**Kick-off memo: crewed hover-test aircraft**

Our flight-test group needs a single-seat electric multirotor to fly a pilot indoors, just above a hall floor, and to develop its flight control. We will build three a year.

**Pilot and flight**
- One seated pilot of 80 kg, up to 0.9 m from seat to helmet top.
- Hover for 0.12 h (about 7 minutes), with at least 15% of the charge left.
- Full thrust at least 1.4 times the take-off weight.
- After the loss of any one battery circuit, drive or flight computer, it must still hold height and land under control.

**Size and mass**
- Within a 3.2 m circle, with the rotors turning.
- With the rotors stopped it must pass, upright and in one piece, through the hall door, 2.3 m wide and 2.3 m high.
- No more than 130 kg without the pilot, so that four people can carry it.

**Landing and restraint**
- Touch-down at 1.5 m/s, with the rotors still carrying two thirds of the weight, and a drift that puts 350 N sideways on each foot. It must fly again after inspection.
- The pilot must stay restrained at 9 g forward. The structure may bend but not break.

**Safety and handling**
- Supply below 60 V DC at full charge.
- The pilot and the ground crew must each be able to cut all drives, even when a flight computer has failed.
- The crew changes the batteries between flights by hand, without tools.
- The pilot boards from the front, with the rotors stopped.

**Environment**
- Dry hall, 5 to 30 °C, flat concrete floor. Bystanders stay behind a barrier.

Processes and suppliers are open. Please come back with a layout, the load cases and a list of what we must test before a person sits in it.

**Design reasoning**

**What the brief asks of the structure**

I budget 95 kg empty, but the pieces add up to about 109 kg, and cables add 7 kg. With the pilot that makes 196 kg, or 1,923 N, and I size everything for that.

A touch-down at 1.5 m/s carries ½ × 196 × 1.5² = 220 J, plus a third of the weight over the travel.

**Lift that survives a dead battery**

1. *Sixteen rotors in eight coaxial pairs.* Four large rotors would need less power, but when one stops its opposite must be throttled too, and two cannot balance the craft. Eight single rotors filling the 3.2 m circle could be about 0.89 m across. With the same motors they would lift about 2.0 kN, only 1.13 times the weight even after saving 15 kg of drives. Eight pairs of 29 inch propellers give 8 × (222 + 151) = 2,984 N, or 1.55 times the weight. The lower propellers have 14 inch pitch against 12 above, because they work in the upper wash.

2. *Direct drive.*

| Per rotor | Needed | Available |
|---|---|---|
| Torque, hover | 5 N m | 7 N m rated |
| Torque, full thrust | 7.7 N m | 9.5 N m peak |
| Current, full thrust (7.7 / 0.06) | 128 A | 120 A steady, 160 A peak |
| Axial load on the lower 6001 bearing | 222 N | about 0.6 kN, a quarter of its static rating |

Full thrust is therefore for seconds only. The motors need no gears or brakes.

3. *Eight separate 44.4 V strings.* Each has two 6-cell packs and feeds the two rotors at one corner of one deck, so coaxial partners never share a string. Twelve cells reach 50.4 V when full. Hover takes 39,000 / 44.4 / 8 = 110 A a string. A 250 A fuse lies between the two packs.

**Arms that carry on the sides of a square**

4. *Arms in line with the deck rails.* Radial arms would need angled joints or a hub over the pilot. Here four posts stand on an 800 mm square, and each arm continues the line of a rail. All sixteen arms are one square-cut length. Neighbouring blade tips clear each other by 800 − 736 = 64 mm. Fixed arms span 2.07 m, so nothing has to fold for the door.

5. *Tied rims.* A lone arm of 25 × 1.5 box would carry 222 N × 557 mm / 1,042 mm³ = 119 MPa at its root. 6061 beside a weld yields at about 110 MPa. Ties therefore join the arm tips, eight 6 mm rods join the two decks, and braces prop the lower arms. I estimate 68 MPa at most, still to be tested. The rods stand midway between rotors, 29 mm clear of the blades.

6. *Batteries on the truss.* Under the seat they would need long heavy leads and sit beneath the pilot. On trays at the left and right of both decks, each string lies near its own corner. The price is a high centre of mass over feet about 1.94 m apart, so tipping in a drifting touch-down must be worked out.

**A cage open at the front**

7. *Welded 6061 tube.* Heat treatment after welding would restore strength but could distort the cage, so I leave it as welded and accept 110 MPa. Both sides and the rear are braced. The front has only a foot bar, which is also the step, and a top rail. The truss sits on four flanges with two M8 bolts each.

8. *Seat and belts.* The folded seat lies on four bosses with 60 mm heads, which spread the pilot's weight into 2.5 mm sheet. The lap belt pulls on the floor cross with 2.1 kN an end at 9 g. The shoulder straps wrap a 25 × 3 bar.

**Stopping within 77 mm**

9. *Swing arms, shocks and a springy outrigger.* Rubber feet alone, with 10 mm of give, would put 5.7 kN on each foot. A 50 mm shock gives 50 × 335 / 315 = 53 mm at the foot. Letting the outrigger bend brings the travel to an estimated 68 mm of the 77 mm under the knees. The mean force is then (220 + 44) / (4 × 0.068) = 970 N a foot, and I design for a peak of 1,400 N.

10. *Tempered 42CrMo4 outriggers, 30 × 2.* At the outer pin, where a 14 mm cross hole weakens the tube, 1,400 N × 522 mm / 1,094 mm³ = 670 MPa before side load. Welded aluminium cannot take that. Tempered, this steel yields at about 900 MPa; the hole's notch and the side load are still to be added to the sum. The leg strut lands on the spoke directly above this pin.

**Two lanes and a stop without a processor**

11. Two flight boards have their own batteries, plugs and looms. Each speed controller obeys the main board, or else the standby one. The computer rides on gel mounts at 22 and 12 Hz; the rotors turn at 70 Hz in hover.

12. Key switch, stop button and two radio receivers each open both stop loops, which hold the eight string switches on.

**Making three a year**

- Tubes: sawn, notched with a hole saw in a jig, TIG welded. No moulds or dies.
- Plates: cut by laser. Trays, seat and consoles: cut and folded.
- Outriggers: bent soft, welded to their lugs, then hardened as one.
- Flanges: drilled after welding, from one jig for cage and truss, since welding pulls them.
- Adaptors, bushes and pin sleeves: turned.
- Computer case and fuse covers: printed in nylon powder.
- Bought: motors, propellers, speed controllers, packs, switches, fuses, shocks, rubber feet, controls and harness.

**Assembly and service**

1. Weld and coat the cage; pin on outriggers, swing arms and shocks.
2. Weld and coat the truss; lower it over four pilot pins and bolt it down.
3. Shim and bolt on the trays, then fit the power boxes.
4. Fit propellers to motors on the bench, then the motors and speed controllers to the arms.
5. Fit the flight computer, seat and controls.
6. Tie the looms. Two run to each corner; two more go down each rear post to the consoles. String leads bow over the corners of the decks.
7. Strap in the packs and plug them in last. Straps and plugs work by hand.

**Check against the brief**

- Pilot, 0.9 m: met; the helmet top comes to about 1.25 m, below the top rails. 80 kg: to be tested with ballast, like all else marked so here, before a person sits in it.
- Hover 0.12 h: to be tested. 39 kW × 0.12 h = 4.7 of 5.7 kWh, leaving 18%.
- Thrust 1.4: to be tested; calculated 1.55.
- One battery circuit out: to be tested. With the opposite pair of rotors throttled, 4 × 222 + 8 × 151 = 2,096 N, only 1.09 times the weight, so the pilot must land at once. Whether 9% is enough to steer with has to be calculated first.
- One drive or flight computer out: to be tested. A main board that fails but keeps sending stays in command, so a monitor must be added to silence it.
- 3.2 m circle: met, 2.87 m over the legs.
- Door: met, 2.07 m wide with the blades turned along the sides, and 2.07 m high.
- 130 kg: to be weighed; estimated 116 kg, well over my own budget.
- Touch-down at 1.5 m/s: to be tested. I estimate 99 to 109 MPa in spokes, struts, uprights and floor cross against 110, so the leg roots need inspection after any harder landing. That is hardly a margin: I must recalculate these welds with the 350 N drift and repeated landings, and thicken the walls that fail. The knees touch at about 1.7 m/s; the 2 m/s of certified helicopters is out of reach.
- 9 g: missed as yet. The belt mounts pass yield, and the shoulder bar breaks well below 9 g. The lap belt holds 2 × 2.1 × cos 52° = 2.6 of 7.1 kN. The other 4.5 kN puts 2,240 × 320 × 480 / 800 / 1,022 = 421 MPa on the bar's welds, which break at about 165, so it needs a larger section or a stay before release.
- Below 60 V: met, 50.4 V.
- Cut-off by pilot and crew: to be tested. The loops need no processor, but a receiver's contacts are normally closed, so with a single receiver, and that one dead, only the pilot could cut the drives. Two therefore sit in series, one on each rear upright and each with its own transmitter, and the crew tries each one before every flight; the price is one more device that could cut the drives by mistake and drop the craft; the odds of that are still to be worked out.
- Batteries without tools: met, but the upper packs lift out at about 1.9 m, so the crew needs a step.
- Boarding from the front: met, but the pilot must stoop under the top rail at 1.32 m.
- Dry hall, 5 to 30 °C: to be tested; only the downwash cools motors and speed controllers.
- Three a year: met with jigs, without moulds or dies.

The rotors have no guards, and the lower blades turn about 1.79 m above the floor, at head height. Only the barrier keeps bystanders away from them. Fixed guards would make the craft at least 2 × (970 + 368) = 2,676 mm wide, too wide for the door. So before any rotor turns, the barrier must be a fence with its height and mesh worked out to stop a thrown blade, and a gate that stays locked until the rotors stand still. The model still lacks this fence and gate, so the protection of bystanders is missed as yet.

design.py (build123d, millimetres) builds the pieces and their assembly, and ends with product, the parts list, where each made piece names the folder of its shop programs. Its other words: bodies: what moves as one, the first standing still; joins: how the copies of a body hold; joints: a tree, each at 0 in the pose drawn; stops: copies that meet at the end of a range; loops: pins that close a linkage; cables: drawn only; order: each copy with the way it comes from, and how far; show: about six seconds of the product at work; carries: the load of its use; yearly: how many are made in a year; spec: the ratings, loads, sizes and flows of such a product; drives: what moves each axis; tools: tool points with their payload; balances: it walks, flies, swims or balances. Part 1 of 4:

FILE: design.py
"""Single-seat multirotor: sixteen rotors on a two-deck truss, over a tube cage on four sprung legs. The pilot faces +x."""

import math
from typing import NamedTuple

from build123d import *


# Layout
HALF = 400  # centre to the uprights and truss posts
CORNER = HALF * math.sqrt(2)
REACH = 970  # centre to the rotor axes, along an arm
ARM_END = 1030
Z_SPOKE, Z_FLOOR, Z_SEAT_RAIL = 125, 282, 310
Z_CROSSING, Z_SHOULDER, Z_TOP_RAIL, Z_FLANGE = 812, 820, 1330, 1370
Z_RING, Z_LOWER, Z_UPPER = 1450, 1645, 1910

# Stock: outside size and wall
CAGE_TUBE, RAIL_TUBE, BRACE_TUBE = (25, 2.5), (25, 1.5), (19, 1.2)
FLOOR_TUBE, STRUT_TUBE, FOOT_BAR_TUBE = (25, 4.5), (25, 3), (30, 2)
REAR_STRUT_TUBE = (25, 6)  # the rear legs have no foot bar to share their side load
SPOKE_TUBE, OUTRIGGER_TUBE, SWING_TUBE = (32, 3.2), (30, 2), (28, 3)  # each goes into a fork on the flanks of the one before, with room for coat and weld pull
TIE_TUBE, ARM_BRACE_TUBE, ROD, BOSS_BAR, BELT_BOSS_BAR = (18, 1.5), (16, 1), (6, 0), (20, 0), (22, 0)
BOX, BOX_RADIUS = 25, 1
TRUSS_BOX, RAIL_BOX, BEARER_BOX = (BOX, 1.5), (BOX, 1), (20, 1)
BLUNT_EAR = 4  # least distance from a node to the ears of a notched tube
VENT, VENT_FROM_END = 3, 70  # lets the air out of a tube that is welded shut
CLEAR = {4: 4.5, 5: 5.5, 6: 6.6, 8: 9}  # ISO 273 medium holes
PITCH = {4: 0.7, 5: 0.8, 6: 1, 8: 1.25}

# Cage
BRACE_ANGLE = 50
RAIL_MITRE, RAIL_SETBACK = 25, 7  # two rails share each upright
REAR_BRACE_RISE, REAR_BRACE_GAP = 440, 22  # rear face bracing
FOOT_BAR_X = 450  # footrest and boarding step
FLANGE_T, FLANGE_LENGTH, FLANGE_WIDTH, FLANGE_BOLTS = 4, 90, 46, 62
PILOT_D, PILOT_LENGTH, PILOT_OUT, PILOT_WALL, PILOT_PLAY = 8, 20, 12, 1.5, 1  # ISO 8752; leads the truss onto the cage
POST_TOP = Z_UPPER + 20

# Legs: radii along a diagonal
SPOKE_END, R_STRUT, Z_STRUT = 890, 850, 285
R_INNER_PIN, R_KNEE_PIN, R_PIVOT = CORNER, 850, 1045
OUTRIGGER_ANGLE, OUTRIGGER_BEND, PIN_TO_END = 28, 90, 22
SWING_DROOP, SWING_SHOCK, SWING_FOOT, SWING_END = 6, 315, 335, 385
FOOT_LENGTH, FOOT_WIDTH, FOOT_DROP, FOOT_TOP, FOOT_ROUND = 96, 56, 54, 9, 12
FOOT_BOLT, FOOT_SEAT = 22, 23  # bolt ahead of the foot's middle; its head below the arm's axis
SLEEVE_TUBE, FOOT_WASHER = (14, 2.5), 2  # welded through swing arm and outrigger wherever a bolt clamps them
LUG_T, EAR_T = 4, 3  # fork plates of aluminium, and of steel on the outrigger
SLEEVE_SHORT, EYE_SHORT = 0.3, 1  # than their fork: the bolt draws the plates onto a sleeve, and bush and shock eyes stay free
LUG_RADIUS, LUG_OFFSET, LUG_LAP, GUSSET_BASE = 14, 33, 8, 70
KNEE_SLOT = 4  # takes up the pitch of the outrigger's two pins
Z_OUTRIGGER = Z_SPOKE - LUG_OFFSET
PIN_HOLE, SLEEVE_BORE, SLEEVE_PLAY, BUSH_D, BUSH_GRIP = 8.4, 12, 0.1, 16, 0.06
SHOCK_LENGTH, SHOCK_STROKE = 190, 50  # a standard cycle shock
SHOCK_CAN, SHOCK_CAP, SHOCK_SLIDER, SHOCK_EYE = 32, 45, 27, 20

# Truss
CORNER_TIE_AT = 935  # where a corner tie meets the side of an arm
ARM_BRACE_ANGLE = 19
MOTOR_PLATE_D, PLATE_T = 72, 3
TRAY_BOLTS = (432, 464)
CRUSH_TUBE = (12, 2.5)  # welded through a box tube wherever a bolt clamps it
PLUG_GRIP = 0.04  # the ribs of tube plugs and the noses of battery plugs are drawn as squeezed in their seats

# Motor: heights above its plate
BELL_D, BELL_WALL, BELL_BOTTOM, BELL_TOP = 104, 1.5, 10, 92
BELL_BORE = BELL_D - 2 * BELL_WALL
BASE_D, BASE_T, BASE_PILOT, BASE_PILOT_H, BASE_SCREWS = 70, 7, 36, 2.5, 50
STEM_D, STEM_SHOULDER, STEM_BORE, STEM_TOP = 34, 37, 25, 72
BEARING_BORE, BEARING_D, BEARING_W, BEARING_SPLIT = 12, 28, 8, 17.1  # 6001
BEARINGS_Z = (7, STEM_TOP - BEARING_W)
STATOR_D, STATOR_Z, STACK, SLOTS, YOKE, COIL_END, STATOR_HUB = 92, 30, 35, 36, (62, 68), 7, 10
POLES, MAGNET_T, AIR_GAP, BACK_IRON = 42, 2.5, 0.6, 1.5
MAGNET_Z, SKIRT_BORE = STATOR_Z - 1, BELL_BORE - 0.8  # the ledge under the magnet ring
CAP_T, CAP_SPIGOT, CAP_RIM, CAP_HUB, CAP_HUB_Z, CAP_BOSS = 5, 7, 96, 32, 80, 16
CAP_WINDOWS, WINDOW_RADIUS, WINDOW_WIDTH, WINDOW_ARC = 6, 33, 20, 12
SHAFT_HEAD, SHAFT_HEAD_H, COLLAR_D, COLLAR_T = 14, 3, 16, 5
ADAPTOR_D, ADAPTOR_H, ADAPTOR_SEAT, ADAPTOR_SEAT_H, ADAPTOR_SPIGOT_H, SPIGOT_PLAY = 30, 36, 38, 3, 8, 0.05
PROP_SCREWS, PROP_BORE, PROP_HUB, PROP_HUB_H, CLAMP_D = 22, 10, 42, 13, 36
UPPER_PITCH, LOWER_PITCH, CAMBER = 305, 356, 0.04  # 12 and 14 inch: the lower rotors work in the wash of the upper ones
# radius, chord, thickness and greatest blade angle of a 29 inch propeller
BLADE = [(16, 24, 10, 6), (47, 36, 9, 21), (88, 58, 7, 26), (135, 68, 6.5, 26), (197, 62, 5.5, 26), (259, 50, 4.5, 26), (316, 37, 3, 26), (350, 26, 2.2, 26), (368, 13, 1.4, 26)]
ESC_LENGTH, ESC_WIDTH, ESC_HEIGHT, ESC_START = 120, 36, 22, 680  # under the blades, where the wash is fastest
ESC_GROOVES, ESC_GROOVE, ESC_GROOVE_PITCH = 17, (3.5, 8), 6
ESC_POWER_Z, ESC_SIGNAL_Z, ESC_FEEDS, ESC_PHASES = 8, 17, 18, 10  # sockets: their heights and pitches

# Batteries and trays: heights from a deck's centre line
PACK_LENGTH, PACK_SIDE, PACK_X = 210, 70, 255
PLUG_LENGTH, PLUG_WIDTH, PLUG_HEIGHT, PLUG_NOSE = 24, 30, 15, 10
SHEET_T, K_FACTOR = 2, 0.38  # every bend has an inner radius of one thickness
TRAY_Y, TRAY_WIDTH, TRAY_DROP, TRAY_LIP, TRAY_TOP = 461, 80, 132, 22, 16
SHIM_T, SHIM_MARGIN = 2, 12  # each end of a tray is packed to its arm with sheet of 1 to 3, as the weldment asks
TRAY_LENGTH = 2 * HALF - BOX - 2 * SHIM_T
TRAY_HOLES, TRAY_HOLE_D = (105, 205, 305), 50  # lightening holes
HOLDER, HOLDER_X, HOLDER_SOCKET = (60, 28, 30), 38, 20  # the fuse between the two packs of a string
STAY_WIDTH, STAY_TIP = 18, 10
PAD_T, STRAP_WIDTH, STRAP_T, STRAP_SPACING = 5, 20, 1.5, 110
END_STRAP_WIDTH, END_STRAP_Y = 12, 22  # a third strap, through the tray and beside the plugs, holds each stack fore and aft
TIE_WIDTH, TIE_T = 4.8, 1.3
CONTROLLER_TIES, FEED_TIES, PHASE_TIE, RECEIVER_TIES = 35, (545, 625), 890, 18
SIDE_RAIL_TIE, END_RAIL_TIE, LOOM_TIE, BEARER_TIES, POST_TIES = 195, 235, 325, (150, 270), (1830, 1540)
UPRIGHT_TIES, SEAT_RAIL_TIES, GAUGE_TIES = (500, 700, 1050, 1200), (-100, -300), (300, 440)

# Power boxes
PANEL_T, PANEL_WIDTH, PANEL_TOP, PANEL_BOTTOM, PANEL_BOLTS, PANEL_RADIUS = 4, 204, 12, -130, 140, 6
COVER_TOP, COVER_DEPTH, COVER_WALL, COVER_INSET = -16, 82, 1.5, 7
COVER_SLOTS, COVER_SLOT, COVER_SLOT_PITCH, COVER_BOSS = 12, (48, 5), 14, 12
UNIT_Y, UNIT_LENGTH, UNIT_SCREWS, TERMINAL_Y, TERMINAL_H = 52, 70, 30, 26, 24
POLE_PITCH, LOW_SOCKET, HIGH_SOCKET, SIGNAL_SOCKET = 14, 7, 17, 19
SWITCH_Z, SWITCH_WIDTH, FUSE_Z, FUSE_WIDTH = -53, 50, -101, 28
LINK_WIDTH, LINK_T = 20, 2
SPRING_WASHER_D, SPRING_WASHER_T, SPRING_WASHER_WIDTH = 11.8, 1.6, 2.5  # DIN 127 B M6

# Flight computer
BEARER_X, DECK_LENGTH, DECK_WIDTH = 36, 164, 110
Z_DECK = Z_UPPER - BOX / 2 + BEARER_BOX[0]
BUFFER_D, BUFFER_H, BUFFER_PLATE, BUFFER_GRID = 15, 15, 1.5, (132, 56)
BOARD_LENGTH, BOARD_WIDTH, BOARD_T, BOARD_HOLES, BOARD_HOLE = 104, 76, 1.6, (94, 66), 3.2
LANES, LANE_PITCH = (0, 1), 24  # main and standby, one board above the other
CASE_WALL, CASE_GAP, CASE_FLOOR, CASE_HEIGHT, CASE_POST, LID_HEIGHT = 2, 1, 3, 8, 7, 16
HEADER_X, HEADER_DEPTH, HEADER_OUT, HEADER_H, LATCH_H = 27, 10, 13, 7.4, 3  # Micro-Fit 3.0
Z_ANTENNA, ANTENNA_X, ANTENNA_D = 2050, -15, 48
MAST_FOOT, MAST_FLAT, MAST_PLAY, MAST_COLLAR = 22, 8, 0.2, (28, 3)  # the flat sets the compass square to the craft
AVIONICS_PACK = (34, 104, 24)
RECEIVER, Z_RECEIVER = (26, 30, 62), 965

# Seat and controls
SEAT_T, SEAT_WIDTH, SEAT_FRONT, SEAT_LUMBAR, SEAT_BACK = 2.5, 380, 200, 158, 420
LUMBAR_ANGLE, BACK_ANGLE = 50, 75
SEAT_BOLTS, BACK_BOLTS_Y, BOSS_HEIGHT, BOSS_TAP = 115, 130, 42, 17
PAN_HEAD_D, PAN_HEAD_RIM, PAN_HEAD_ROOT = 60, 2, 6  # the four bosses under the pan spread the pilot's weight into its sheet
WING, WING_INSET, WING_RADIUS, BACK_WING_LENGTH = 76, 24, 40, 270
PAN_WING_X, BACK_NOTCH = -60, (220, 40)  # keep the seat's edges away from lap belt and shoulder straps
CUSHION_T, CUSHION_INSET = 20, 14
WEBBING, WEBBING_T, SHOULDER_STRAP_Y = 45, 1.5, 80  # harness
BELT_NODE, BELT_BOSS_LENGTH, BELT_ANGLE = 215, 46, 52  # the lap belt runs down and back to the rear arms of the floor cross
LAP = [(155, 318), (135, 344), (110, 359)]  # half the belt's way over the hips: across, and along its slope
ANCHOR_BEND, ANCHOR_CRANK, ANCHOR_REACH, ANCHOR_BAR = 13, 15, 26, 6
CONSOLE_X, CONSOLE_WIDTH, CONSOLE_LENGTH, CONSOLE_RISE, CONSOLE_SKIRT = 140, 116, 172, 24, 44
STICK_AT, THROTTLE_AT, KEY_AT, STOP_AT = (0, 122), (0, 140), (32, 52), (-20, 52)  # on their consoles
GUARD_TUBE, GUARD_HEIGHT = (60, 2), 33  # fends off a knock from the side, and stays below the pressed head so that a flat palm works it
CONTROL_SCREWS, CONTROL_H, PLUG_HOLE, PANEL_HOLE = (56, 36), 40, 16, 22.3  # IEC 60947-5-1 22 mm panel hole
GAUGE, GAUGE_SCREWS, Z_GAUGE = (44, 60, 18), 40, 540  # beside the left knee, in the forward view
DESK_LENGTH, DESK_TAB, DESK_ANGLE = 56, 30, 45
# along the seat back, depth, width
TORSO = [(-10, 200, 300), (70, 240, 326), (180, 266, 334), (290, 262, 346), (370, 210, 380), (420, 150, 310), (448, 116, 130)]
SHOULDER, ELBOW, FIST = (-250, 200, 815), (-178, 262, 585), (52, 280, 438)
HIP, KNEE, ANKLE = (-90, 90, 432), (365, 112, 575), (392, 125, 205)
HELMET_X, HELMET_BOTTOM, VISOR_PIVOT = -200, 930, (35, 165)
# height, length, width, shift forward
HELMET = [(0, 230, 190, 22), (45, 284, 232, 10), (130, 306, 252, 0), (200, 272, 226, -4), (250, 190, 160, -8), (272, 110, 92, -9), (280, 30, 26, -9)]

# Cables
PHASE_D, FEED_D, STRING_D, LOOM_D, SIGNAL_D, CORE_D = 6, 6, 9, 4.5, 3, 2
ARCHES, ARCH_ENDS = {Z_UPPER: 55, Z_LOWER: 85}, ((290, 388), (368, 320))  # the battery leads stand in a bow over each corner
CONNECTOR_D, CONNECTOR_LENGTH = 12, 50  # in the bows of the lower deck

LOW = (Align.CENTER, Align.CENTER, Align.MIN)
HIGH = (Align.CENTER, Align.CENTER, Align.MAX)
SIDES = (1, -1)


def sin(degrees):
    return math.sin(math.radians(degrees))


def cos(degrees):
    return math.cos(math.radians(degrees))


def tan(degrees):
    return math.tan(math.radians(degrees))


def slope(rise, run):
    return math.degrees(math.atan2(rise, run))


# Leg geometry: the foot touches the floor, the shock stands upright, and the outrigger's bend follows from both.
Z_PIVOT = FOOT_ROUND + (SWING_FOOT + FOOT_LENGTH / 2 - FOOT_ROUND) * sin(SWING_DROOP) + (FOOT_DROP - FOOT_ROUND) * cos(SWING_DROOP)
SWING = Pos(R_PIVOT, 0, Z_PIVOT) * Rot(0, SWING_DROOP, 0)
LOWER_EYE = (SWING * Pos(SWING_SHOCK, 0, LUG_OFFSET)).position
UPPER_EYE = LOWER_EYE + Vector(0, 0, SHOCK_LENGTH)
OUTRIGGER_RISE = (UPPER_EYE.Z + LUG_OFFSET * cos(OUTRIGGER_ANGLE) - Z_OUTRIGGER) / sin(OUTRIGGER_ANGLE)
R_KNEE = UPPER_EYE.X - LUG_OFFSET * sin(OUTRIGGER_ANGLE) - OUTRIGGER_RISE * cos(OUTRIGGER_ANGLE)
PIVOT_OFFSET = (R_PIVOT - R_KNEE) * sin(OUTRIGGER_ANGLE) - (Z_PIVOT - Z_OUTRIGGER) * cos(OUTRIGGER_ANGLE)  # under the outrigger's rising leg
OUTRIGGER_START = R_INNER_PIN - PIN_TO_END
OUTRIGGER_LEGS = [length - OUTRIGGER_BEND * tan(OUTRIGGER_ANGLE / 2) for length in (R_KNEE - OUTRIGGER_START, OUTRIGGER_RISE + PIN_TO_END)]

# Seat geometry: floor and back both lie on bosses of one height.
Z_SEAT = Z_FLOOR + BOSS_HEIGHT
BACK_BOSS = Vector(-HALF, 0, Z_SHOULDER) + Vector(sin(BACK_ANGLE), 0, cos(BACK_ANGLE)) * BOSS_HEIGHT
BACK_BOLTS = (BACK_BOSS.Z - Z_SEAT - SEAT_LUMBAR * sin(LUMBAR_ANGLE)) / sin(BACK_ANGLE)
SEAT_REAR = BACK_BOSS.X + BACK_BOLTS * cos(BACK_ANGLE) + SEAT_LUMBAR * cos(LUMBAR_ANGLE)
SEAT_FRAME = Pos(0, 0, Z_SEAT)
LUMBAR_FRAME = SEAT_FRAME * Pos(SEAT_REAR, 0, 0) * Rot(0, LUMBAR_ANGLE, 0)
BACK_FRAME = LUMBAR_FRAME * Pos(-SEAT_LUMBAR, 0, 0) * Rot(0, BACK_ANGLE - LUMBAR_ANGLE, 0)
BACK_PAD = (SEAT_BACK - BACK_NOTCH[1] - 2 * CUSHION_INSET, SEAT_WIDTH - 2 * CUSHION_INSET)
BELT_PLANE = Plane((-BELT_NODE, 0, Z_FLOOR), x_dir=(0, 1, 0), z_dir=(sin(BELT_ANGLE), 0, -cos(BELT_ANGLE)))


# ---------------------------------------------------------------- tubes


class Bore(NamedTuple):
    """A drilled hole or a hole-saw notch."""

    at: tuple
    along: tuple
    d: float
    depth: float
    finish: str = "drill"


class Tube(NamedTuple):
    """A line of the cut list: stock along x, sawn at start and end, then bored."""

    size: tuple
    start: float
    end: float
    bores: tuple = ()
    mitres: tuple = (0, 0)
    square: bool = False


def notch(x, size, seat, lean=0, sideways=False):
    """The fishmouth for a tube of size seat, which crosses at x and leans from z (or y) toward x."""
    reach = (size[0] / cos(lean) + seat[0] * abs(tan(lean))) / 2 + 2
    way = Vector(sin(lean), cos(lean), 0) if sideways else Vector(sin(lean), 0, cos(lean))
    return Bore(tuple(Vector(x, 0, 0) - way * reach), tuple(way), seat[0], 2 * reach + seat[0] / 3)


def ear(size, seat, lean=0):
    """How far short of the node a notched tube is sawn, so that its ears end blunt."""
    r, big = size[0] / 2, seat[0] / 2
    flank = math.sqrt(big**2 - r**2)
    return max(BLUNT_EAR, math.ceil(flank if flank * abs(tan(lean)) <= r else (big - r * abs(sin(lean))) / cos(lean)) + 1)


def vent(x, size):
    return Bore((x, 0, -size[0] / 2), (0, 0, 1), VENT, size[1] + VENT)


def cross_hole(x, size, d, finish="drill", z=0):
    return Bore((x, -size[0] / 2, z), (0, 1, 0), d, size[0] + d / 2, finish)


def upright_hole(x, size, d):
    return Bore((x, 0, size[0] / 2), (0, 0, -1), d, size[0] + d / 2)


def between(size, length, first, second, leans=(0, 0)):
    """A tube notched onto another at each end."""
    bores = (notch(0, size, first, leans[0]), notch(length, size, second, leans[1]), vent(VENT_FROM_END, size))
    return Tube(size, ear(size, first, leans[0]), length - ear(size, second, leans[1]), bores)


def truss_rail(size, bolts=()):
    holes = [cross_hole(x, size, CRUSH_TUBE[0]) for x in bolts]
    return Tube(size, BOX / 2 - HALF, HALF - BOX / 2, (*holes, vent(HALF - VENT_FROM_END, size)), square=True)


def boss(size, length, seat, lean=0):
    """A bar notched onto a tube, with an M8 thread in its end."""
    return Tube(size, ear(size, seat, lean), length, (notch(0, size, seat, lean), Bore((length, 0, 0), (-1, 0, 0), 8, BOSS_TAP, "tap")))


def sleeve_length(host):
    """Of a sleeve in a fork whose plates lie on the flanks of the tube host."""
    return host[0] - SLEEVE_SHORT


def rim_tie(half, mitre=0):
    return Tube(TIE_TUBE, -half, half, (vent(half - VENT_FROM_END, TIE_TUBE),), (mitre, -mitre))


KING_HEIGHT = Z_FLOOR - Z_SPOKE
STRUT_ANGLE = slope(Z_STRUT - Z_SPOKE, R_STRUT - CORNER)
REAR_BRACE_ANGLE = slope(REAR_BRACE_RISE, HALF - REAR_BRACE_GAP)
ARM_BRACE_LENGTH = (Z_LOWER - BOX / 2 - Z_RING) / sin(ARM_BRACE_ANGLE)

LONG_SPOKE = Tube(SPOKE_TUBE, -SPOKE_END, SPOKE_END)
HALF_SPOKE = Tube(SPOKE_TUBE, ear(SPOKE_TUBE, SPOKE_TUBE), SPOKE_END, (notch(0, SPOKE_TUBE, SPOKE_TUBE, sideways=True),))
KING_POST = Tube(CAGE_TUBE, 13, KING_HEIGHT - 9, (*(notch(x, CAGE_TUBE, seat, 0, way) for x, seat in ((0, SPOKE_TUBE), (KING_HEIGHT, FLOOR_TUBE)) for way in (False, True)), vent(VENT_FROM_END, CAGE_TUBE)))
UPRIGHT = Tube(CAGE_TUBE, ear(CAGE_TUBE, SPOKE_TUBE), Z_FLANGE - FLANGE_T - Z_SPOKE, (notch(0, CAGE_TUBE, SPOKE_TUBE),))
LEG_STRUT, REAR_STRUT = (between(size, (R_STRUT - CORNER) / cos(STRUT_ANGLE), CAGE_TUBE, SPOKE_TUBE, (-STRUT_ANGLE, 90 - STRUT_ANGLE)) for size in (STRUT_TUBE, REAR_STRUT_TUBE))
FLOOR_DIAGONAL = between(FLOOR_TUBE, 2 * CORNER, CAGE_TUBE, CAGE_TUBE)
FLOOR_HALF = between(FLOOR_TUBE, CORNER, FLOOR_TUBE, CAGE_TUBE)
FLOOR_HALF = FLOOR_HALF._replace(bores=(notch(0, FLOOR_TUBE, FLOOR_TUBE, sideways=True), *FLOOR_HALF.bores[1:]))
SHOULDER_BAR = between(STRUT_TUBE, 2 * HALF, CAGE_TUBE, CAGE_TUBE)
CAGE_RAIL = between(RAIL_TUBE, 2 * HALF, CAGE_TUBE, CAGE_TUBE)._replace(start=RAIL_SETBACK, end=2 * HALF - RAIL_SETBACK, mitres=(RAIL_MITRE, -RAIL_MITRE))
SIDE_BRACE = between(BRACE_TUBE, 2 * HALF / cos(BRACE_ANGLE), CAGE_TUBE, CAGE_TUBE, (-BRACE_ANGLE, -BRACE_ANGLE))
HALF_BRACE = between(BRACE_TUBE, HALF / cos(BRACE_ANGLE), BRACE_TUBE, CAGE_TUBE, (2 * BRACE_ANGLE - 90, BRACE_ANGLE))
REAR_BRACE = between(BRACE_TUBE, REAR_BRACE_RISE / sin(REAR_BRACE_ANGLE), CAGE_TUBE, CAGE_TUBE, (REAR_BRACE_ANGLE - 90, REAR_BRACE_ANGLE))
FOOT_BAR = between(FOOT_BAR_TUBE, 2 * FOOT_BAR_X, SPOKE_TUBE, SPOKE_TUBE, (-45, 45))
BELT_BAR = between(RAIL_TUBE, 2 * BELT_NODE, FLOOR_TUBE, FLOOR_TUBE, (-45, 45))  # takes the inward pull of the two ends of the lap belt
SEAT_BOSS, BELT_BOSS = boss(BOSS_BAR, BOSS_HEIGHT, CAGE_TUBE), boss(BELT_BOSS_BAR, BELT_BOSS_LENGTH, FLOOR_TUBE, 45)
SWING_ARM = Tube(SWING_TUBE, -18, SWING_END, (cross_hole(0, SWING_TUBE, BUSH_D, "ream"), upright_hole(SWING_FOOT + FOOT_BOLT, SWING_TUBE, SLEEVE_TUBE[0])))
FOOT_SLEEVE = Tube(SLEEVE_TUBE, FOOT_WASHER - FOOT_SEAT, SWING_TUBE[0] / 2)
OUTRIGGER_SLEEVE = Tube(SLEEVE_TUBE, -sleeve_length(SPOKE_TUBE) / 2, sleeve_length(SPOKE_TUBE) / 2)
STOP_GUARD = Tube(GUARD_TUBE, 0, GUARD_HEIGHT)
OUTRIGGER_HOLES = [cross_hole(r - OUTRIGGER_START, OUTRIGGER_TUBE, SLEEVE_TUBE[0]) for r in (R_INNER_PIN, R_KNEE_PIN)]
TRUSS_POST = Tube(TRUSS_BOX, 0, POST_TOP - Z_FLANGE - FLANGE_T, square=True)
SIDE_RAIL, END_RAIL = truss_rail(RAIL_BOX), truss_rail(RAIL_BOX, [side * PANEL_BOLTS / 2 for side in SIDES])
ROTOR_ARM = Tube(TRUSS_BOX, HALF + BOX / 2, ARM_END, tuple(cross_hole(x, TRUSS_BOX, CRUSH_TUBE[0]) for x in TRAY_BOLTS), square=True)  # all alike: the holes stay open where no tray hangs
STRAIGHT_TIE = rim_tie(HALF - BOX / 2)
CORNER_TIE = rim_tie((CORNER_TIE_AT - HALF - BOX / 2) * cos(45), 45)
ARM_BRACE = Tube(ARM_BRACE_TUBE, 0, ARM_BRACE_LENGTH + 20, (vent(VENT_FROM_END, ARM_BRACE_TUBE),), (ARM_BRACE_ANGLE, 0))
CRUSH_SLEEVE = Tube(CRUSH_TUBE, -BOX / 2, BOX / 2)
RIM_ROD = Tube(ROD, -10, Z_UPPER - Z_LOWER + 10)  # welded to the flanks of two ties, where these bend without stress
RING_ROD = Tube(ROD, TIE_TUBE[0] / 2, Z_LOWER - BOX / 2 - Z_RING)
DECK_BEARER = truss_rail(BEARER_BOX)


def tap_drill_depth(bore):
    return bore.depth + 3 * PITCH[bore.d]


def cut_bores(bores):
    """Takes the bores out of the part that is being built."""
    for bore in bores:
        with Locations(Plane(bore.at, z_dir=bore.along)):
            Cylinder(bore.d / 2, bore.depth, align=LOW, mode=Mode.SUBTRACT)
            if bore.finish == "tap":
                Cylinder((bore.d - PITCH[bore.d]) / 2, tap_drill_depth(bore), align=LOW, mode=Mode.SUBTRACT)


def cut_tube(tube):
    d, wall = tube.size
    with BuildPart() as part:
        with BuildSketch(Plane.YZ.offset(tube.start - d)):
            if tube.square:
                RectangleRounded(d, d, BOX_RADIUS)
                Rectangle(d - 2 * wall, d - 2 * wall, mode=Mode.SUBTRACT)
            else:
                Circle(d / 2)
                if wall:
                    Circle(d / 2 - wall, mode=Mode.SUBTRACT)
        extrude(amount=tube.end - tube.start + 2 * d)
        for x, mitre, keep in zip((tube.start, tube.end), tube.mitres, (Keep.TOP, Keep.BOTTOM)):
            split(bisect_by=Plane((x, 0, 0), z_dir=(cos(mitre), -sin(mitre), 0)), keep=keep)
        cut_bores(tube.bores)
    return part.part


def make_long_spoke():
    return cut_tube(LONG_SPOKE)


def make_half_spoke():
    return cut_tube(HALF_SPOKE)


def make_king_post():
    return cut_tube(KING_POST)


def make_upright():
    return cut_tube(UPRIGHT)


def make_leg_strut():
    return cut_tube(LEG_STRUT)


def make_rear_strut():
    return cut_tube(REAR_STRUT)


def make_floor_diagonal():
    return cut_tube(FLOOR_DIAGONAL)


def make_floor_half():
    return cut_tube(FLOOR_HALF)


def make_shoulder_bar():
    return cut_tube(SHOULDER_BAR)


def make_cage_rail():
    return cut_tube(CAGE_RAIL)


def make_side_brace():
    return cut_tube(SIDE_BRACE)


def make_half_brace():
    return cut_tube(HALF_BRACE)


def make_rear_brace():
    return cut_tube(REAR_BRACE)


def make_foot_bar():
    return cut_tube(FOOT_BAR)


def make_belt_bar():
    return cut_tube(BELT_BAR)


def make_belt_boss():
    return cut_tube(BELT_BOSS)


def make_stop_guard():
    return cut_tube(STOP_GUARD)


def make_seat_boss():
    return cut_tube(SEAT_BOSS)


def make_swing_arm():
    return cut_tube(SWING_ARM)


def make_foot_sleeve():
    return cut_tube(FOOT_SLEEVE)


def make_outrigger_sleeve():
    return cut_tube(OUTRIGGER_SLEEVE)


def make_truss_post():
    return cut_tube(TRUSS_POST)


def make_side_rail():
    return cut_tube(SIDE_RAIL)


def make_end_rail():
    return cut_tube(END_RAIL)


def make_rotor_arm():
    return cut_tube(ROTOR_ARM)


def make_straight_tie():
    return cut_tube(STRAIGHT_TIE)


def make_corner_tie():
    return cut_tube(CORNER_TIE)


def make_crush_sleeve():
    return cut_tube(CRUSH_SLEEVE)


def make_rim_rod():
    return cut_tube(RIM_ROD)


def make_ring_rod():
    return cut_tube(RING_ROD)


def make_deck_bearer():
    return cut_tube(DECK_BEARER)


def make_arm_brace():
    with BuildPart() as brace:
        add(cut_tube(ARM_BRACE))
        split(bisect_by=Plane((ARM_BRACE_LENGTH, 0, 0), z_dir=(sin(ARM_BRACE_ANGLE), cos(ARM_BRACE_ANGLE), 0)), keep=Keep.BOTTOM)  # scarf under the arm
    return brace.part


def make_outrigger():
    with BuildPart() as outrigger:
        with BuildLine(Plane.XZ):
            level = Line((0, 0), (OUTRIGGER_LEGS[0], 0))
            bend = CenterArc((OUTRIGGER_LEGS[0], OUTRIGGER_BEND), OUTRIGGER_BEND, -90, OUTRIGGER_ANGLE)
            Line(bend @ 1, bend @ 1 + (bend % 1) * OUTRIGGER_LEGS[1])
        with BuildSketch(Plane(level @ 0, z_dir=level % 0)):
            Circle(OUTRIGGER_TUBE[0] / 2)
            Circle(OUTRIGGER_TUBE[0] / 2 - OUTRIGGER_TUBE[1], mode=Mode.SUBTRACT)
        sweep()
        cut_bores(OUTRIGGER_HOLES)
    return outrigger.part


# ---------------------------------------------------------------- flat plates


def flange_blank():
    with BuildPart() as blank:
        with BuildSketch():
            SlotOverall(FLANGE_LENGTH, FLANGE_WIDTH)
            Circle(FLANGE_T / 2, mode=Mode.SUBTRACT)  # vents the tube while it is welded
        extrude(amount=FLANGE_T)
    return blank.part


def flange_holes(pilot):
    """Two bolts and the pilot between them. Cage and truss are drilled after welding, both from one jig."""
    return [Bore((k * FLANGE_BOLTS / 2, 0, FLANGE_T), (0, 0, -1), CLEAR[8] if k else pilot, 2 * FLANGE_T) for k in (-1, 0, 1)]


CAGE_FLANGE_HOLES, TRUSS_FLANGE_HOLES = flange_holes(PILOT_D), flange_holes(PILOT_D + PILOT_PLAY)


def flange(holes):
    with BuildPart() as plate:
        add(flange_blank())
        cut_bores(holes)
    return plate.part


def make_cage_flange():
    return flange(CAGE_FLANGE_HOLES)


def make_truss_flange():
    return flange(TRUSS_FLANGE_HOLES)


def lug(thickness):
    with BuildPart() as plate:
        with BuildSketch() as outline:
            Rectangle(2 * LUG_RADIUS, LUG_OFFSET + LUG_LAP, align=(Align.CENTER, Align.MIN))
            fillet(outline.vertices().group_by(Axis.Y)[-1], 3)
            Circle(LUG_RADIUS)
            Circle(PIN_HOLE / 2, mode=Mode.SUBTRACT)
        extrude(amount=thickness)
    return plate.part


def make_lug():
    return lug(LUG_T)


def make_outrigger_lug():
    return lug(EAR_T)


def gusset_lug(offset, thickness, slot=0):
    """A lug with a broad root, for a pin that takes side loads; its tube runs along x at y = offset."""
    with BuildPart() as plate:
        with BuildSketch() as outline:
            Polygon((-LUG_RADIUS, -LUG_RADIUS), (LUG_RADIUS, -LUG_RADIUS), (GUSSET_BASE / 2, offset + LUG_LAP), (-GUSSET_BASE / 2, offset + LUG_LAP), align=None)
            fillet(outline.vertices().group_by(Axis.Y)[0], 12)
            fillet(outline.vertices().group_by(Axis.Y)[-1], 3)
            if slot:
                SlotCenterToCenter(slot, PIN_HOLE, mode=Mode.SUBTRACT)
            else:
                Circle(PIN_HOLE / 2, mode=Mode.SUBTRACT)
        extrude(amount=thickness)
    return plate.part


def make_knee_plate():
    """Hangs from the spoke's end and carries the outrigger's outer pin."""
    return gusset_lug(LUG_OFFSET, LUG_T, KNEE_SLOT)


def make_pivot_ear():
    """Hangs from the outrigger and carries the swing arm's pivot."""
    return gusset_lug(PIVOT_OFFSET, EAR_T)


def make_motor_plate():
    with BuildPart() as plate:
        with BuildSketch():
            Circle(MOTOR_PLATE_D / 2)
            Circle(BASE_PILOT / 2 + 0.15, mode=Mode.SUBTRACT)
            with PolarLocations(BASE_SCREWS / 2, 4, 45):
                Circle(CLEAR[4] / 2, mode=Mode.SUBTRACT)
        extrude(amount=PLATE_T)
    return plate.part


def make_propeller_clamp():
    with BuildPart() as clamp:
        with BuildSketch():
            Circle(CLAMP_D / 2)
            Circle(PROP_BORE / 2, mode=Mode.SUBTRACT)
            with PolarLocations(PROP_SCREWS / 2, 4, 45):
                Circle(CLEAR[4] / 2, mode=Mode.SUBTRACT)
        extrude(amount=PLATE_T)
    return clamp.part


def make_tray_stay():
    """A triangle on the tray's lip, from the middle up to the top of an end wall; its origin is the square corner."""
    run, rise = TRAY_LENGTH / 2 - STAY_TIP, TRAY_DROP + TRAY_TOP - TRAY_LIP / 2
    angle = slope(rise - STAY_WIDTH / 2, run)
    inner = rise - STAY_WIDTH / cos(angle)
    with BuildPart() as stay:
        with BuildSketch() as outline:
            Polygon((0, 0), (0, rise), (-run, STAY_WIDTH / 2), (-run, 0), (-inner / tan(angle), 0), (-STAY_WIDTH, inner - STAY_WIDTH * tan(angle)), (-STAY_WIDTH, 0), align=None)
            fillet(outline.vertices(), 2)
        extrude(amount=SHEET_T)
    return stay.part


def make_tray_shim():
    """Drops over a tray's two bolts."""
    pitch = TRAY_BOLTS[1] - TRAY_BOLTS[0]
    with BuildPart() as shim:
        with BuildSketch():
            RectangleRounded(pitch + 2 * SHIM_MARGIN, BOX, 3)
            with Locations((0, -BOX / 2)), GridLocations(pitch, 0, 2, 1):
                SlotCenterToCenter(BOX, CLEAR[6], rotation=90, mode=Mode.SUBTRACT)
        extrude(amount=SHIM_T)
    return shim.part


def make_avionics_deck():
    with BuildPart() as deck:
        with BuildSketch():
            RectangleRounded(DECK_LENGTH, DECK_WIDTH, 12)
            with GridLocations(*BUFFER_GRID, 2, 2):
                Circle(CLEAR[4] / 2, mode=Mode.SUBTRACT)
            with GridLocations(AVIONICS_PACK[0] + 4, 0, 2, 1):  # for the battery strap
                SlotOverall(STRAP_WIDTH + 6, 4, rotation=90, mode=Mode.SUBTRACT)
        extrude(amount=SHEET_T)
    return deck.part


def make_bus_link():
    with BuildPart() as link:
        with BuildSketch():
            SlotCenterToCenter(SWITCH_Z - FUSE_Z, LINK_WIDTH, rotation=90)
            with GridLocations(0, SWITCH_Z - FUSE_Z, 1, 2):
                Circle(CLEAR[6] / 2, mode=Mode.SUBTRACT)
        extrude(amount=LINK_T)
    return link.part


COVER_SCREWS = [(side * (PANEL_WIDTH / 2 - COVER_INSET), v) for side in SIDES for v in (COVER_TOP - COVER_INSET, PANEL_BOTTOM + COVER_INSET)]
PANEL_HOLES = {
    CLEAR[6]: [(side * PANEL_BOLTS / 2, 0) for side in SIDES],
    CLEAR[4]: [(side * UNIT_Y + end * UNIT_SCREWS / 2, v) for v in (SWITCH_Z, FUSE_Z) for side in SIDES for end in SIDES],
    BOARD_HOLE: COVER_SCREWS,
}


def make_fuse_panel():
    with BuildPart() as panel:
        with BuildSketch():
            with Locations((0, (PANEL_TOP + PANEL_BOTTOM) / 2)):
                RectangleRounded(PANEL_WIDTH, PANEL_TOP - PANEL_BOTTOM, PANEL_RADIUS)
            for d, spots in PANEL_HOLES.items():
                with Locations(*spots):
                    Circle(d / 2, mode=Mode.SUBTRACT)
        extrude(amount=PANEL_T)
    return panel.part


def foam_pad(length, width, thickness, radius, holes=()):
    with BuildPart() as pad:
        with BuildSketch():
            RectangleRounded(length, width, radius)
            if holes:
                with Locations(*holes):  # over the seat's screw heads
                    Circle(10, mode=Mode.SUBTRACT)
        extrude(amount=thickness)
    return pad.part


def make_battery_pad():
    return foam_pad(PACK_LENGTH, PACK_SIDE, PAD_T, 5)


def make_avionics_pad():
    return foam_pad(*AVIONICS_PACK[:2], PAD_T, 3)


def make_seat_pad():
    middle = (SEAT_FRONT + SEAT_REAR) / 2
    return foam_pad(round(SEAT_FRONT - SEAT_REAR) - 2 * CUSHION_INSET, SEAT_WIDTH - 2 * CUSHION_INSET, CUSHION_T, 20, [(a * SEAT_BOLTS - middle, b * SEAT_BOLTS) for a in SIDES for b in SIDES])


def make_lumbar_pad():
    return foam_pad(SEAT_LUMBAR - 2 * CUSHION_INSET, SEAT_WIDTH - 2 * CUSHION_INSET, CUSHION_T, 20)


def make_back_pad():
    return foam_pad(*BACK_PAD, CUSHION_T, 30)


# ---------------------------------------------------------------- folded sheet


class Bend(NamedTuple):
    """A bend line in the flat; what lies to its left folds up. parent: the bend that carries it."""

    start: tuple
    end: tuple
    angle: float = 90
    parent: int | None = None


def allowance(angle=90, thickness=SHEET_T):
    return math.radians(angle) * (1 + K_FACTOR) * thickness


def deduction(angle=90, thickness=SHEET_T):
    """From the outside corner of a bend back to its line in the flat."""
    return 2 * thickness * tan(angle / 2) - allowance(angle, thickness) / 2


def fold(blank, bends, thickness=SHEET_T):
    """Extrudes the flat panels of a blank and revolves the bends between them."""
    lines = [Plane((Vector(b.start) + Vector(b.end)) / 2, x_dir=Vector(b.end) - Vector(b.start), z_dir=(0, 0, 1)).location for b in bends]
    widths = [math.dist(b.start, b.end) for b in bends]
    height = 2 * thickness

    def folded(k):
        if k is None:
            return Location()
        half = allowance(bends[k].angle, thickness) / 2
        return folded(bends[k].parent) * lines[k] * Pos(0, -half, height) * Rot(bends[k].angle, 0, 0) * Pos(0, -half, -height) * lines[k].inverse()

    with BuildSketch() as panels:
        add(blank)
        for bend, line, width in zip(bends, lines, widths):
            with Locations(line):
                Rectangle(width + 0.1, allowance(bend.angle, thickness), mode=Mode.SUBTRACT)
    with BuildPart() as sheet:
        for panel in panels.faces():
            beyond = [k for k, line in enumerate(lines) if panel.is_inside((line * Pos(0, allowance(bends[k].angle, thickness), 0)).position)]
            add(folded(beyond[0] if beyond else None) * extrude(panel, thickness, dir=(0, 0, 1), mode=Mode.PRIVATE))
        for bend, line, width in zip(bends, lines, widths):
            root = Plane(folded(bend.parent) * line * Pos(0, -allowance(bend.angle, thickness) / 2, height) * Rot(90, 0, 0))
            with BuildSketch(root):
                with Locations((0, thickness / 2 - height)):
                    Rectangle(width, thickness)
            revolve(axis=Axis(root.origin, root.x_dir), revolution_arc=bend.angle)
    return sheet.part


def tray_flat():
    x, y = TRAY_LENGTH / 2 - deduction(), TRAY_WIDTH / 2 - deduction()
    lip_end, neck = x - allowance() / 2 - SHEET_T, y - allowance() / 2 - SHEET_T
    wall = x + TRAY_DROP + TRAY_TOP - deduction()
    with BuildSketch() as blank:
        Rectangle(2 * wall, 2 * neck)
        RectangleRounded(2 * lip_end, 2 * (y + TRAY_LIP - deduction()), 3)
        with GridLocations(wall + x + 8, 0, 2, 1):
            RectangleRounded(wall - x - 8, TRAY_WIDTH, 3)
        with PolarLocations(0, 2), Locations(*[(u, 0) for u in TRAY_HOLES]):
            Circle(TRAY_HOLE_D / 2, mode=Mode.SUBTRACT)
        with PolarLocations(HOLDER_X, 2), GridLocations(UNIT_SCREWS, 0, 2, 1):
            Circle(CLEAR[4] / 2, mode=Mode.SUBTRACT)
        with PolarLocations(0, 2), Locations((PACK_X, END_STRAP_Y)), GridLocations(PACK_LENGTH + 2, 0, 2, 1):
            RectangleRounded(6, END_STRAP_WIDTH + 3, 1.5, mode=Mode.SUBTRACT)
        with Locations(*[(side * (wall - TRAY_TOP), TRAY_Y - bolt) for side in SIDES for bolt in TRAY_BOLTS]):
            Circle(CLEAR[6] / 2, mode=Mode.SUBTRACT)
    return blank.sketch, [Bend((-s * lip_end, s * y), (s * lip_end, s * y)) for s in SIDES] + [Bend((s * x, s * neck), (s * x, -s * neck)) for s in SIDES]


def make_battery_tray():
    return fold(*tray_flat())


def seat_flat():
    second = BACK_ANGLE - LUMBAR_ANGLE
    at_hip, at_waist, at_wing = (deduction(angle, SEAT_T) for angle in (LUMBAR_ANGLE, second, 90))
    hip = SEAT_REAR + at_hip
    waist = hip - SEAT_LUMBAR + at_hip + at_waist
    back = waist + at_waist
    y = SEAT_WIDTH / 2 - at_wing
    edge = y - allowance(90, SEAT_T) / 2 - SEAT_T
    wings = [(PAN_WING_X, SEAT_FRONT - WING_RADIUS - 5, None), (waist - WING_INSET - BACK_WING_LENGTH, waist - WING_INSET, 5)]
    with BuildSketch() as blank:
        with Locations(((SEAT_FRONT + back - SEAT_BACK) / 2, 0)):
            RectangleRounded(SEAT_FRONT - back + SEAT_BACK, 2 * edge, WING_RADIUS)
        for rear, front, _ in wings:
            with Locations(((rear + front) / 2, 0)):
                RectangleRounded(front - rear, 2 * (y + WING - at_wing), WING_RADIUS)
        with Locations(*[(u, side * v) for u, v in ((SEAT_BOLTS, SEAT_BOLTS), (-SEAT_BOLTS, SEAT_BOLTS), (back - BACK_BOLTS, BACK_BOLTS_Y)) for side in SIDES]):
            Circle(CLEAR[8] / 2, mode=Mode.SUBTRACT)
        with Locations((back - SEAT_BACK, 0)):
            RectangleRounded(2 * BACK_NOTCH[1], BACK_NOTCH[0], 6, mode=Mode.SUBTRACT)
    bends = [bend for rear, front, parent in wings for bend in (Bend((rear, y), (front, y), 90, parent), Bend((front, -y), (rear, -y), 90, parent))]
    return blank.sketch, bends + [Bend((hip, -edge), (hip, edge), LUMBAR_ANGLE), Bend((waist, -edge), (waist, edge), second, 4)]


def make_seat():
    return fold(*seat_flat(), SEAT_T)


def console_flat(control, switches):
    """A channel, drawn upside down, whose skirts are notched onto a seat rail at y = 0."""
    x = CONSOLE_WIDTH / 2 - deduction()
    with BuildSketch() as blank:
        with Locations((0, (CONSOLE_LENGTH + 3) / 2)):
            RectangleRounded(2 * (x + CONSOLE_SKIRT - deduction()), CONSOLE_LENGTH - 3, 4)
        with GridLocations(2 * (x + CONSOLE_RISE - deduction()), 0, 2, 1):
            Circle(RAIL_TUBE[0] / 2, mode=Mode.SUBTRACT)
        with Locations(control):
            Circle(PLUG_HOLE / 2, mode=Mode.SUBTRACT)
            with GridLocations(*CONTROL_SCREWS, 2, 2):
                Circle(CLEAR[4] / 2, mode=Mode.SUBTRACT)
        if switches:
            with Locations((-KEY_AT[0], KEY_AT[1]), (-STOP_AT[0], STOP_AT[1])):
                Circle(PANEL_HOLE / 2, mode=Mode.SUBTRACT)
                Rectangle(3.2, 13, align=(Align.CENTER, Align.MIN), mode=Mode.SUBTRACT)
    return blank.sketch, [Bend((x, CONSOLE_LENGTH), (x, 3)), Bend((-x, 3), (-x, CONSOLE_LENGTH))]


def make_stick_console():
    return fold(*console_flat(STICK_AT, False))


def make_throttle_console():
    return fold(*console_flat(THROTTLE_AT, True))


def gauge_bracket_flat():
    """A sloping desk at -x, and a tab that is welded to an upright."""
    width = GAUGE[1]
    with BuildSketch() as blank:
        with Locations(((DESK_TAB - DESK_LENGTH) / 2, 0)):
            RectangleRounded(DESK_LENGTH + DESK_TAB, width, 4)
        with Locations((GAUGE[0] / 2 - DESK_LENGTH, 0)):
            Circle(PLUG_HOLE / 2, mode=Mode.SUBTRACT)
            with GridLocations(0, GAUGE_SCREWS, 1, 2):
                Circle(CLEAR[4] / 2, mode=Mode.SUBTRACT)
    return blank.sketch, [Bend((0, width / 2), (0, -width / 2), 90 - DESK_ANGLE)]


def make_gauge_bracket():
    return fold(*gauge_bracket_flat())


# ---------------------------------------------------------------- turned pieces: outlines as (diameter, z)

EDGE = 0.5  # lead-in chamfer
ADAPTOR_NECK = [(ADAPTOR_D - 2 * EDGE, 0), (ADAPTOR_D, EDGE), (ADAPTOR_D, ADAPTOR_H - ADAPTOR_SEAT_H - 5), (ADAPTOR_SEAT, ADAPTOR_H - ADAPTOR_SEAT_H)]
ADAPTOR_TOP = [(PROP_BORE - SPIGOT_PLAY - 2 * EDGE, ADAPTOR_H + ADAPTOR_SPIGOT_H), (PROP_BORE - SPIGOT_PLAY, ADAPTOR_H + ADAPTOR_SPIGOT_H - EDGE), (PROP_BORE - SPIGOT_PLAY, ADAPTOR_H), (ADAPTOR_SEAT, ADAPTOR_H)]
ADAPTOR_RECESS = [(SHAFT_HEAD + 2 * EDGE, 0), (SHAFT_HEAD, EDGE), (SHAFT_HEAD, SHAFT_HEAD_H + 1), (12, SHAFT_HEAD_H + 1)]
ADAPTOR_HOLLOW = 26
PIN_SLEEVE_D = SLEEVE_BORE - SLEEVE_PLAY
BUSH_LENGTH = OUTRIGGER_TUBE[0] - EYE_SHORT
PAN_BOSS_STEM = [(BOSS_BAR[0], SEAT_BOSS.start), (BOSS_BAR[0], BOSS_HEIGHT - PAN_HEAD_ROOT), (PAN_HEAD_D, BOSS_HEIGHT - PAN_HEAD_RIM)]
PAN_BOSS_BORES = [bore._replace(at=bore.at[::-1], along=bore.along[::-1]) for bore in SEAT_BOSS.bores]  # a seat boss's notch and thread, stood upright


def turned(outline):
    """Revolves an outline about z, into the part that is being built."""
    with BuildSketch(Plane.XZ) as half:
        Polygon(*[(d / 2, z) for d, z in outline], align=None)
    revolve(half.sketch, Axis.Z)


def ring(outside, inside, height, z=0):
    with BuildPart() as part:
        with BuildSketch(Plane.XY.offset(z)):
            Circle(outside / 2)
            Circle(inside / 2, mode=Mode.SUBTRACT)
        extrude(amount=height)
    return part.part


def make_propeller_adaptor():
    with BuildPart() as adaptor:
        turned(ADAPTOR_NECK + ADAPTOR_TOP[::-1] + [(0, ADAPTOR_H + ADAPTOR_SPIGOT_H), (0, ADAPTOR_HOLLOW), (ADAPTOR_RECESS[-1][0], ADAPTOR_HOLLOW)] + ADAPTOR_RECESS[::-1])
        with PolarLocations(PROP_SCREWS / 2, 4, 45):
            Cylinder(CLEAR[4] / 2, ADAPTOR_H, align=LOW, mode=Mode.SUBTRACT)
    return adaptor.part


def make_pan_boss():
    with BuildPart() as part:
        turned([(0, SEAT_BOSS.start), *PAN_BOSS_STEM, (PAN_HEAD_D, BOSS_HEIGHT - EDGE), (PAN_HEAD_D - 2 * EDGE, BOSS_HEIGHT), (0, BOSS_HEIGHT)])
        cut_bores(PAN_BOSS_BORES)
    return part.part


def pin_sleeve(host):
    """Takes the bolt's clamping force between two plates, so that bush and eyes turn freely."""
    with BuildPart() as sleeve:
        Cylinder(PIN_SLEEVE_D / 2, sleeve_length(host))
        chamfer(sleeve.edges().filter_by(GeomType.CIRCLE), EDGE)
        Cylinder(PIN_HOLE / 2, sleeve_length(host), mode=Mode.SUBTRACT)
    return sleeve.part


def make_pin_sleeve():
    return pin_sleeve(OUTRIGGER_TUBE)


def make_short_pin_sleeve():
    return pin_sleeve(SWING_TUBE)


def make_pivot_bush():
    with BuildPart() as bush:
        turned([(SLEEVE_BORE, 0), (BUSH_D + BUSH_GRIP, 0), (BUSH_D + BUSH_GRIP, BUSH_LENGTH - 1), (BUSH_D - 2 * EDGE, BUSH_LENGTH), (SLEEVE_BORE, BUSH_LENGTH)])
    return bush.part


# ---------------------------------------------------------------- printed pieces

TAPPING_PILOT = 2.3
CASE_SIZE = (BOARD_LENGTH + 2 * (CASE_GAP + CASE_WALL), BOARD_WIDTH + 2 * (CASE_GAP + CASE_WALL))
CASE_ROOM = (BOARD_LENGTH + 2 * CASE_GAP, BOARD_WIDTH + 2 * CASE_GAP)
HEADER_WIDTH = {ways: 1.5 * ways + 4 for ways in (2, 6, 10, 12)}
HEADER_PEGS, PEG_BEHIND, PEG_D = {2: (0,), 6: (0,), 10: (-3.85, 3.85), 12: (-5.35, 5.35)}, 4.6, 3  # Micro-Fit 3.0
# name: ways, place of the mouth on the board's edge, direction in which it opens
HEADERS = {
    "front left": (12, (HEADER_X, BOARD_WIDTH / 2), 90), "rear left": (12, (-HEADER_X, BOARD_WIDTH / 2), 90),
    "rear right": (12, (-HEADER_X, -BOARD_WIDTH / 2), -90), "front right": (12, (HEADER_X, -BOARD_WIDTH / 2), -90),
    "left console": (10, (0, BOARD_WIDTH / 2), 90), "right console": (10, (0, -BOARD_WIDTH / 2), -90),
    "antenna": (6, (-BOARD_LENGTH / 2, 0), 180), "supply": (2, (BOARD_LENGTH / 2, 0), 0),
}


def make_fuse_cover():
    height, middle = COVER_TOP - PANEL_BOTTOM, (COVER_TOP + PANEL_BOTTOM) / 2
    with BuildPart() as cover:
        for wall, mode in ((0, Mode.ADD), (COVER_WALL, Mode.SUBTRACT)):
            with BuildPart(mode=mode) as block:
                with BuildSketch(), Locations((0, middle)):
                    RectangleRounded(PANEL_WIDTH - 2 * wall, height - 2 * wall, PANEL_RADIUS - wall)
                extrude(amount=COVER_DEPTH - wall)
                fillet(block.edges().group_by(Axis.Z)[-1], PANEL_RADIUS - 2 - wall)
        with BuildSketch():  # screw bosses in the corners
            with Locations(*COVER_SCREWS):
                RectangleRounded(2 * COVER_INSET - 2, 2 * COVER_INSET - 2, PANEL_RADIUS - 1)
                Circle(TAPPING_PILOT / 2, mode=Mode.SUBTRACT)
        extrude(amount=COVER_BOSS)
        with Locations((0, middle, 0)):  # cable ways in both ends
            Box(PANEL_WIDTH, height - 4 * COVER_INSET, TERMINAL_H - 2, align=LOW, mode=Mode.SUBTRACT)
        with BuildSketch(Plane.XZ):  # slots let air through the heat sinks
            with Locations((0, COVER_DEPTH / 2 + 5)), GridLocations(COVER_SLOT_PITCH, 0, COVER_SLOTS, 1):
                SlotOverall(*COVER_SLOT, rotation=90)
        extrude(amount=-PANEL_BOTTOM, mode=Mode.SUBTRACT)
    return cover.part

def make_computer_case():
    with BuildPart() as case:
        with BuildSketch():
            RectangleRounded(*CASE_SIZE, 4)
        extrude(amount=CASE_HEIGHT + BOARD_T)
        with BuildSketch(Plane.XY.offset(CASE_FLOOR)):
            RectangleRounded(*CASE_ROOM, 2)
        extrude(amount=CASE_HEIGHT, mode=Mode.SUBTRACT)
        with BuildSketch():  # ears for the gel mounts
            with GridLocations(0, BUFFER_GRID[1], 1, 2):
                SlotCenterToCenter(BUFFER_GRID[0], BUFFER_D + 1)
            with GridLocations(*BUFFER_GRID, 2, 2):
                Circle(CLEAR[4] / 2, mode=Mode.SUBTRACT)
        extrude(amount=CASE_FLOOR)
        with GridLocations(*BOARD_HOLES, 2, 2):
            Cylinder(CASE_POST / 2, CASE_HEIGHT, align=LOW)
            Cylinder(BOARD_HOLE / 2, CASE_HEIGHT, align=LOW, mode=Mode.SUBTRACT)
    return case.part


def board_cover(height, post_height, screw_hole):
    """Stands on a board: walls with a notch for each plug, a roof, and four posts that clamp the board."""
    with BuildPart() as cover:
        with BuildSketch():
            RectangleRounded(*CASE_SIZE, 4)
        extrude(amount=height)
        with BuildSketch():
            RectangleRounded(*CASE_ROOM, 2)
        extrude(amount=LID_HEIGHT - CASE_FLOOR, mode=Mode.SUBTRACT)
        if height > LID_HEIGHT:  # a tray for the next board
            with BuildSketch(Plane.XY.offset(LID_HEIGHT)):
                RectangleRounded(*CASE_ROOM, 2)
            extrude(amount=height, mode=Mode.SUBTRACT)
        with GridLocations(*BOARD_HOLES, 2, 2):
            Cylinder(CASE_POST / 2, post_height, align=LOW)
            Cylinder(screw_hole / 2, height, align=LOW, mode=Mode.SUBTRACT)
        for ways, mouth, facing in HEADERS.values():
            with Locations(Pos(*mouth) * Rot(0, 0, facing)):
                Box(10, HEADER_WIDTH[ways] + 1, HEADER_H + LATCH_H + 1, align=LOW, mode=Mode.SUBTRACT)
    return cover.part


def make_computer_spacer():
    """Covers the main board and carries the standby one; its roof parts the two."""
    return board_cover(LANE_PITCH, LANE_PITCH - BOARD_T, TAPPING_PILOT)


def mast_foot(play=0):
    with BuildSketch() as outline:
        Circle(MAST_FOOT / 2 + play)
        with Locations((MAST_FLAT + play, 0)):
            Rectangle(MAST_FOOT, MAST_FOOT, align=(Align.MIN, Align.CENTER), mode=Mode.SUBTRACT)
    return outline.sketch


def make_computer_lid():
    socket = mast_foot(MAST_PLAY)
    with BuildPart() as lid:
        add(board_cover(LID_HEIGHT, LID_HEIGHT - 1, BOARD_HOLE))
        fillet(lid.faces().sort_by(Axis.Z)[-1].outer_wire().edges(), 2)
        with BuildSketch(Plane((ANTENNA_X, 0, LID_HEIGHT))):  # collar for the mast's foot
            Circle(MAST_COLLAR[0] / 2)
            add(socket, mode=Mode.SUBTRACT)
        extrude(amount=MAST_COLLAR[1])
        chamfer(lid.edges().group_by(Axis.Z)[-1], EDGE)
        with Locations((ANTENNA_X, 0)):
            Cylinder(CLEAR[4] / 2, LID_HEIGHT, align=LOW, mode=Mode.SUBTRACT)
    return lid.part


def make_flight_board():
    with BuildPart() as board:
        with BuildSketch():
            Rectangle(BOARD_LENGTH, BOARD_WIDTH)
            with GridLocations(*BOARD_HOLES, 2, 2):
                Circle(BOARD_HOLE / 2, mode=Mode.SUBTRACT)
            for ways, mouth, facing in HEADERS.values():  # the sockets' snap-in pegs
                with Locations(Pos(*mouth) * Rot(0, 0, facing)), Locations(*[(-PEG_BEHIND, y) for y in HEADER_PEGS[ways]]):
                    Circle(PEG_D / 2, mode=Mode.SUBTRACT)
        extrude(amount=BOARD_T)
    return board.part


# ---------------------------------------------------------------- bought: drives

# The motor comes complete and balanced; its fits, bonds and bearing preload are drawn at nominal size
CAP_Z = BELL_TOP - CAP_T


def make_motor_base():
    stem = [(STEM_D, STEM_TOP), (STEM_D, STATOR_Z), (STEM_SHOULDER, STATOR_Z), (STEM_SHOULDER, BASE_T + 2), (STEM_SHOULDER + 4, BASE_T)]
    foot = [(BASE_D - 2, BASE_T), (BASE_D, BASE_T - 1), (BASE_D, EDGE), (BASE_D - 2 * EDGE, 0), (BASE_PILOT, 0), (BASE_PILOT, EDGE - BASE_PILOT_H), (BASE_PILOT - 2 * EDGE, -BASE_PILOT_H)]
    low, high = BEARINGS_Z[0] + BEARING_W, BEARINGS_Z[1]
    seats = [(BEARING_D, -BASE_PILOT_H), (BEARING_D, low), (STEM_BORE, low), (STEM_BORE, high), (BEARING_D, high), (BEARING_D, STEM_TOP)]
    with BuildPart() as base:
        turned(stem + foot + seats)
        with PolarLocations(BASE_SCREWS / 2, 4, 45):
            Cylinder(2, BASE_T, align=LOW, mode=Mode.SUBTRACT)  # M4
    return base.part


def make_bell_cap():
    hub = [(BEARING_BORE, BELL_TOP), (BEARING_BORE, STEM_TOP), (CAP_BOSS, STEM_TOP), (CAP_BOSS, CAP_HUB_Z), (CAP_HUB, CAP_HUB_Z), (CAP_HUB, CAP_Z)]
    rim = [(CAP_RIM, CAP_Z), (CAP_RIM, CAP_Z - CAP_SPIGOT), (BELL_BORE, CAP_Z - CAP_SPIGOT), (BELL_BORE, CAP_Z), (BELL_D, CAP_Z), (BELL_D, BELL_TOP - 3), (BELL_D - 6, BELL_TOP)]
    with BuildPart() as cap:
        turned(hub + rim)
        with BuildSketch(Plane.XY.offset(CAP_Z)):  # cooling windows between the spokes
            for k in range(CAP_WINDOWS):
                with BuildLine(mode=Mode.PRIVATE):
                    middle = CenterArc((0, 0), WINDOW_RADIUS, k * 360 / CAP_WINDOWS - WINDOW_ARC / 2, WINDOW_ARC)
                SlotArc(middle.edge(), WINDOW_WIDTH)
        extrude(amount=CAP_T, mode=Mode.SUBTRACT)
        with Locations((0, 0, CAP_HUB_Z)), PolarLocations(PROP_SCREWS / 2, 4, 45):
            Cylinder(2, BELL_TOP - CAP_HUB_Z, align=LOW, mode=Mode.SUBTRACT)  # M4
    return cap.part


def make_bell_sleeve():
    with BuildPart() as sleeve:
        turned([(BELL_D, CAP_Z), (BELL_D, BELL_BOTTOM), (SKIRT_BORE, BELL_BOTTOM), (SKIRT_BORE, MAGNET_Z), (BELL_BORE, MAGNET_Z), (BELL_BORE, CAP_Z)])
    return sleeve.part


def make_motor_shaft():
    """With its locking collar under the lower bearing; its head centres the propeller adaptor."""
    low, head, top = BEARINGS_Z[0], SHAFT_HEAD - SPIGOT_PLAY, BELL_TOP + SHAFT_HEAD_H
    with BuildPart() as shaft:
        turned([(0, low - COLLAR_T), (COLLAR_D, low - COLLAR_T), (COLLAR_D, low), (BEARING_BORE, low), (BEARING_BORE, BELL_TOP), (head, BELL_TOP), (head, top), (0, top)])
    return shaft.part
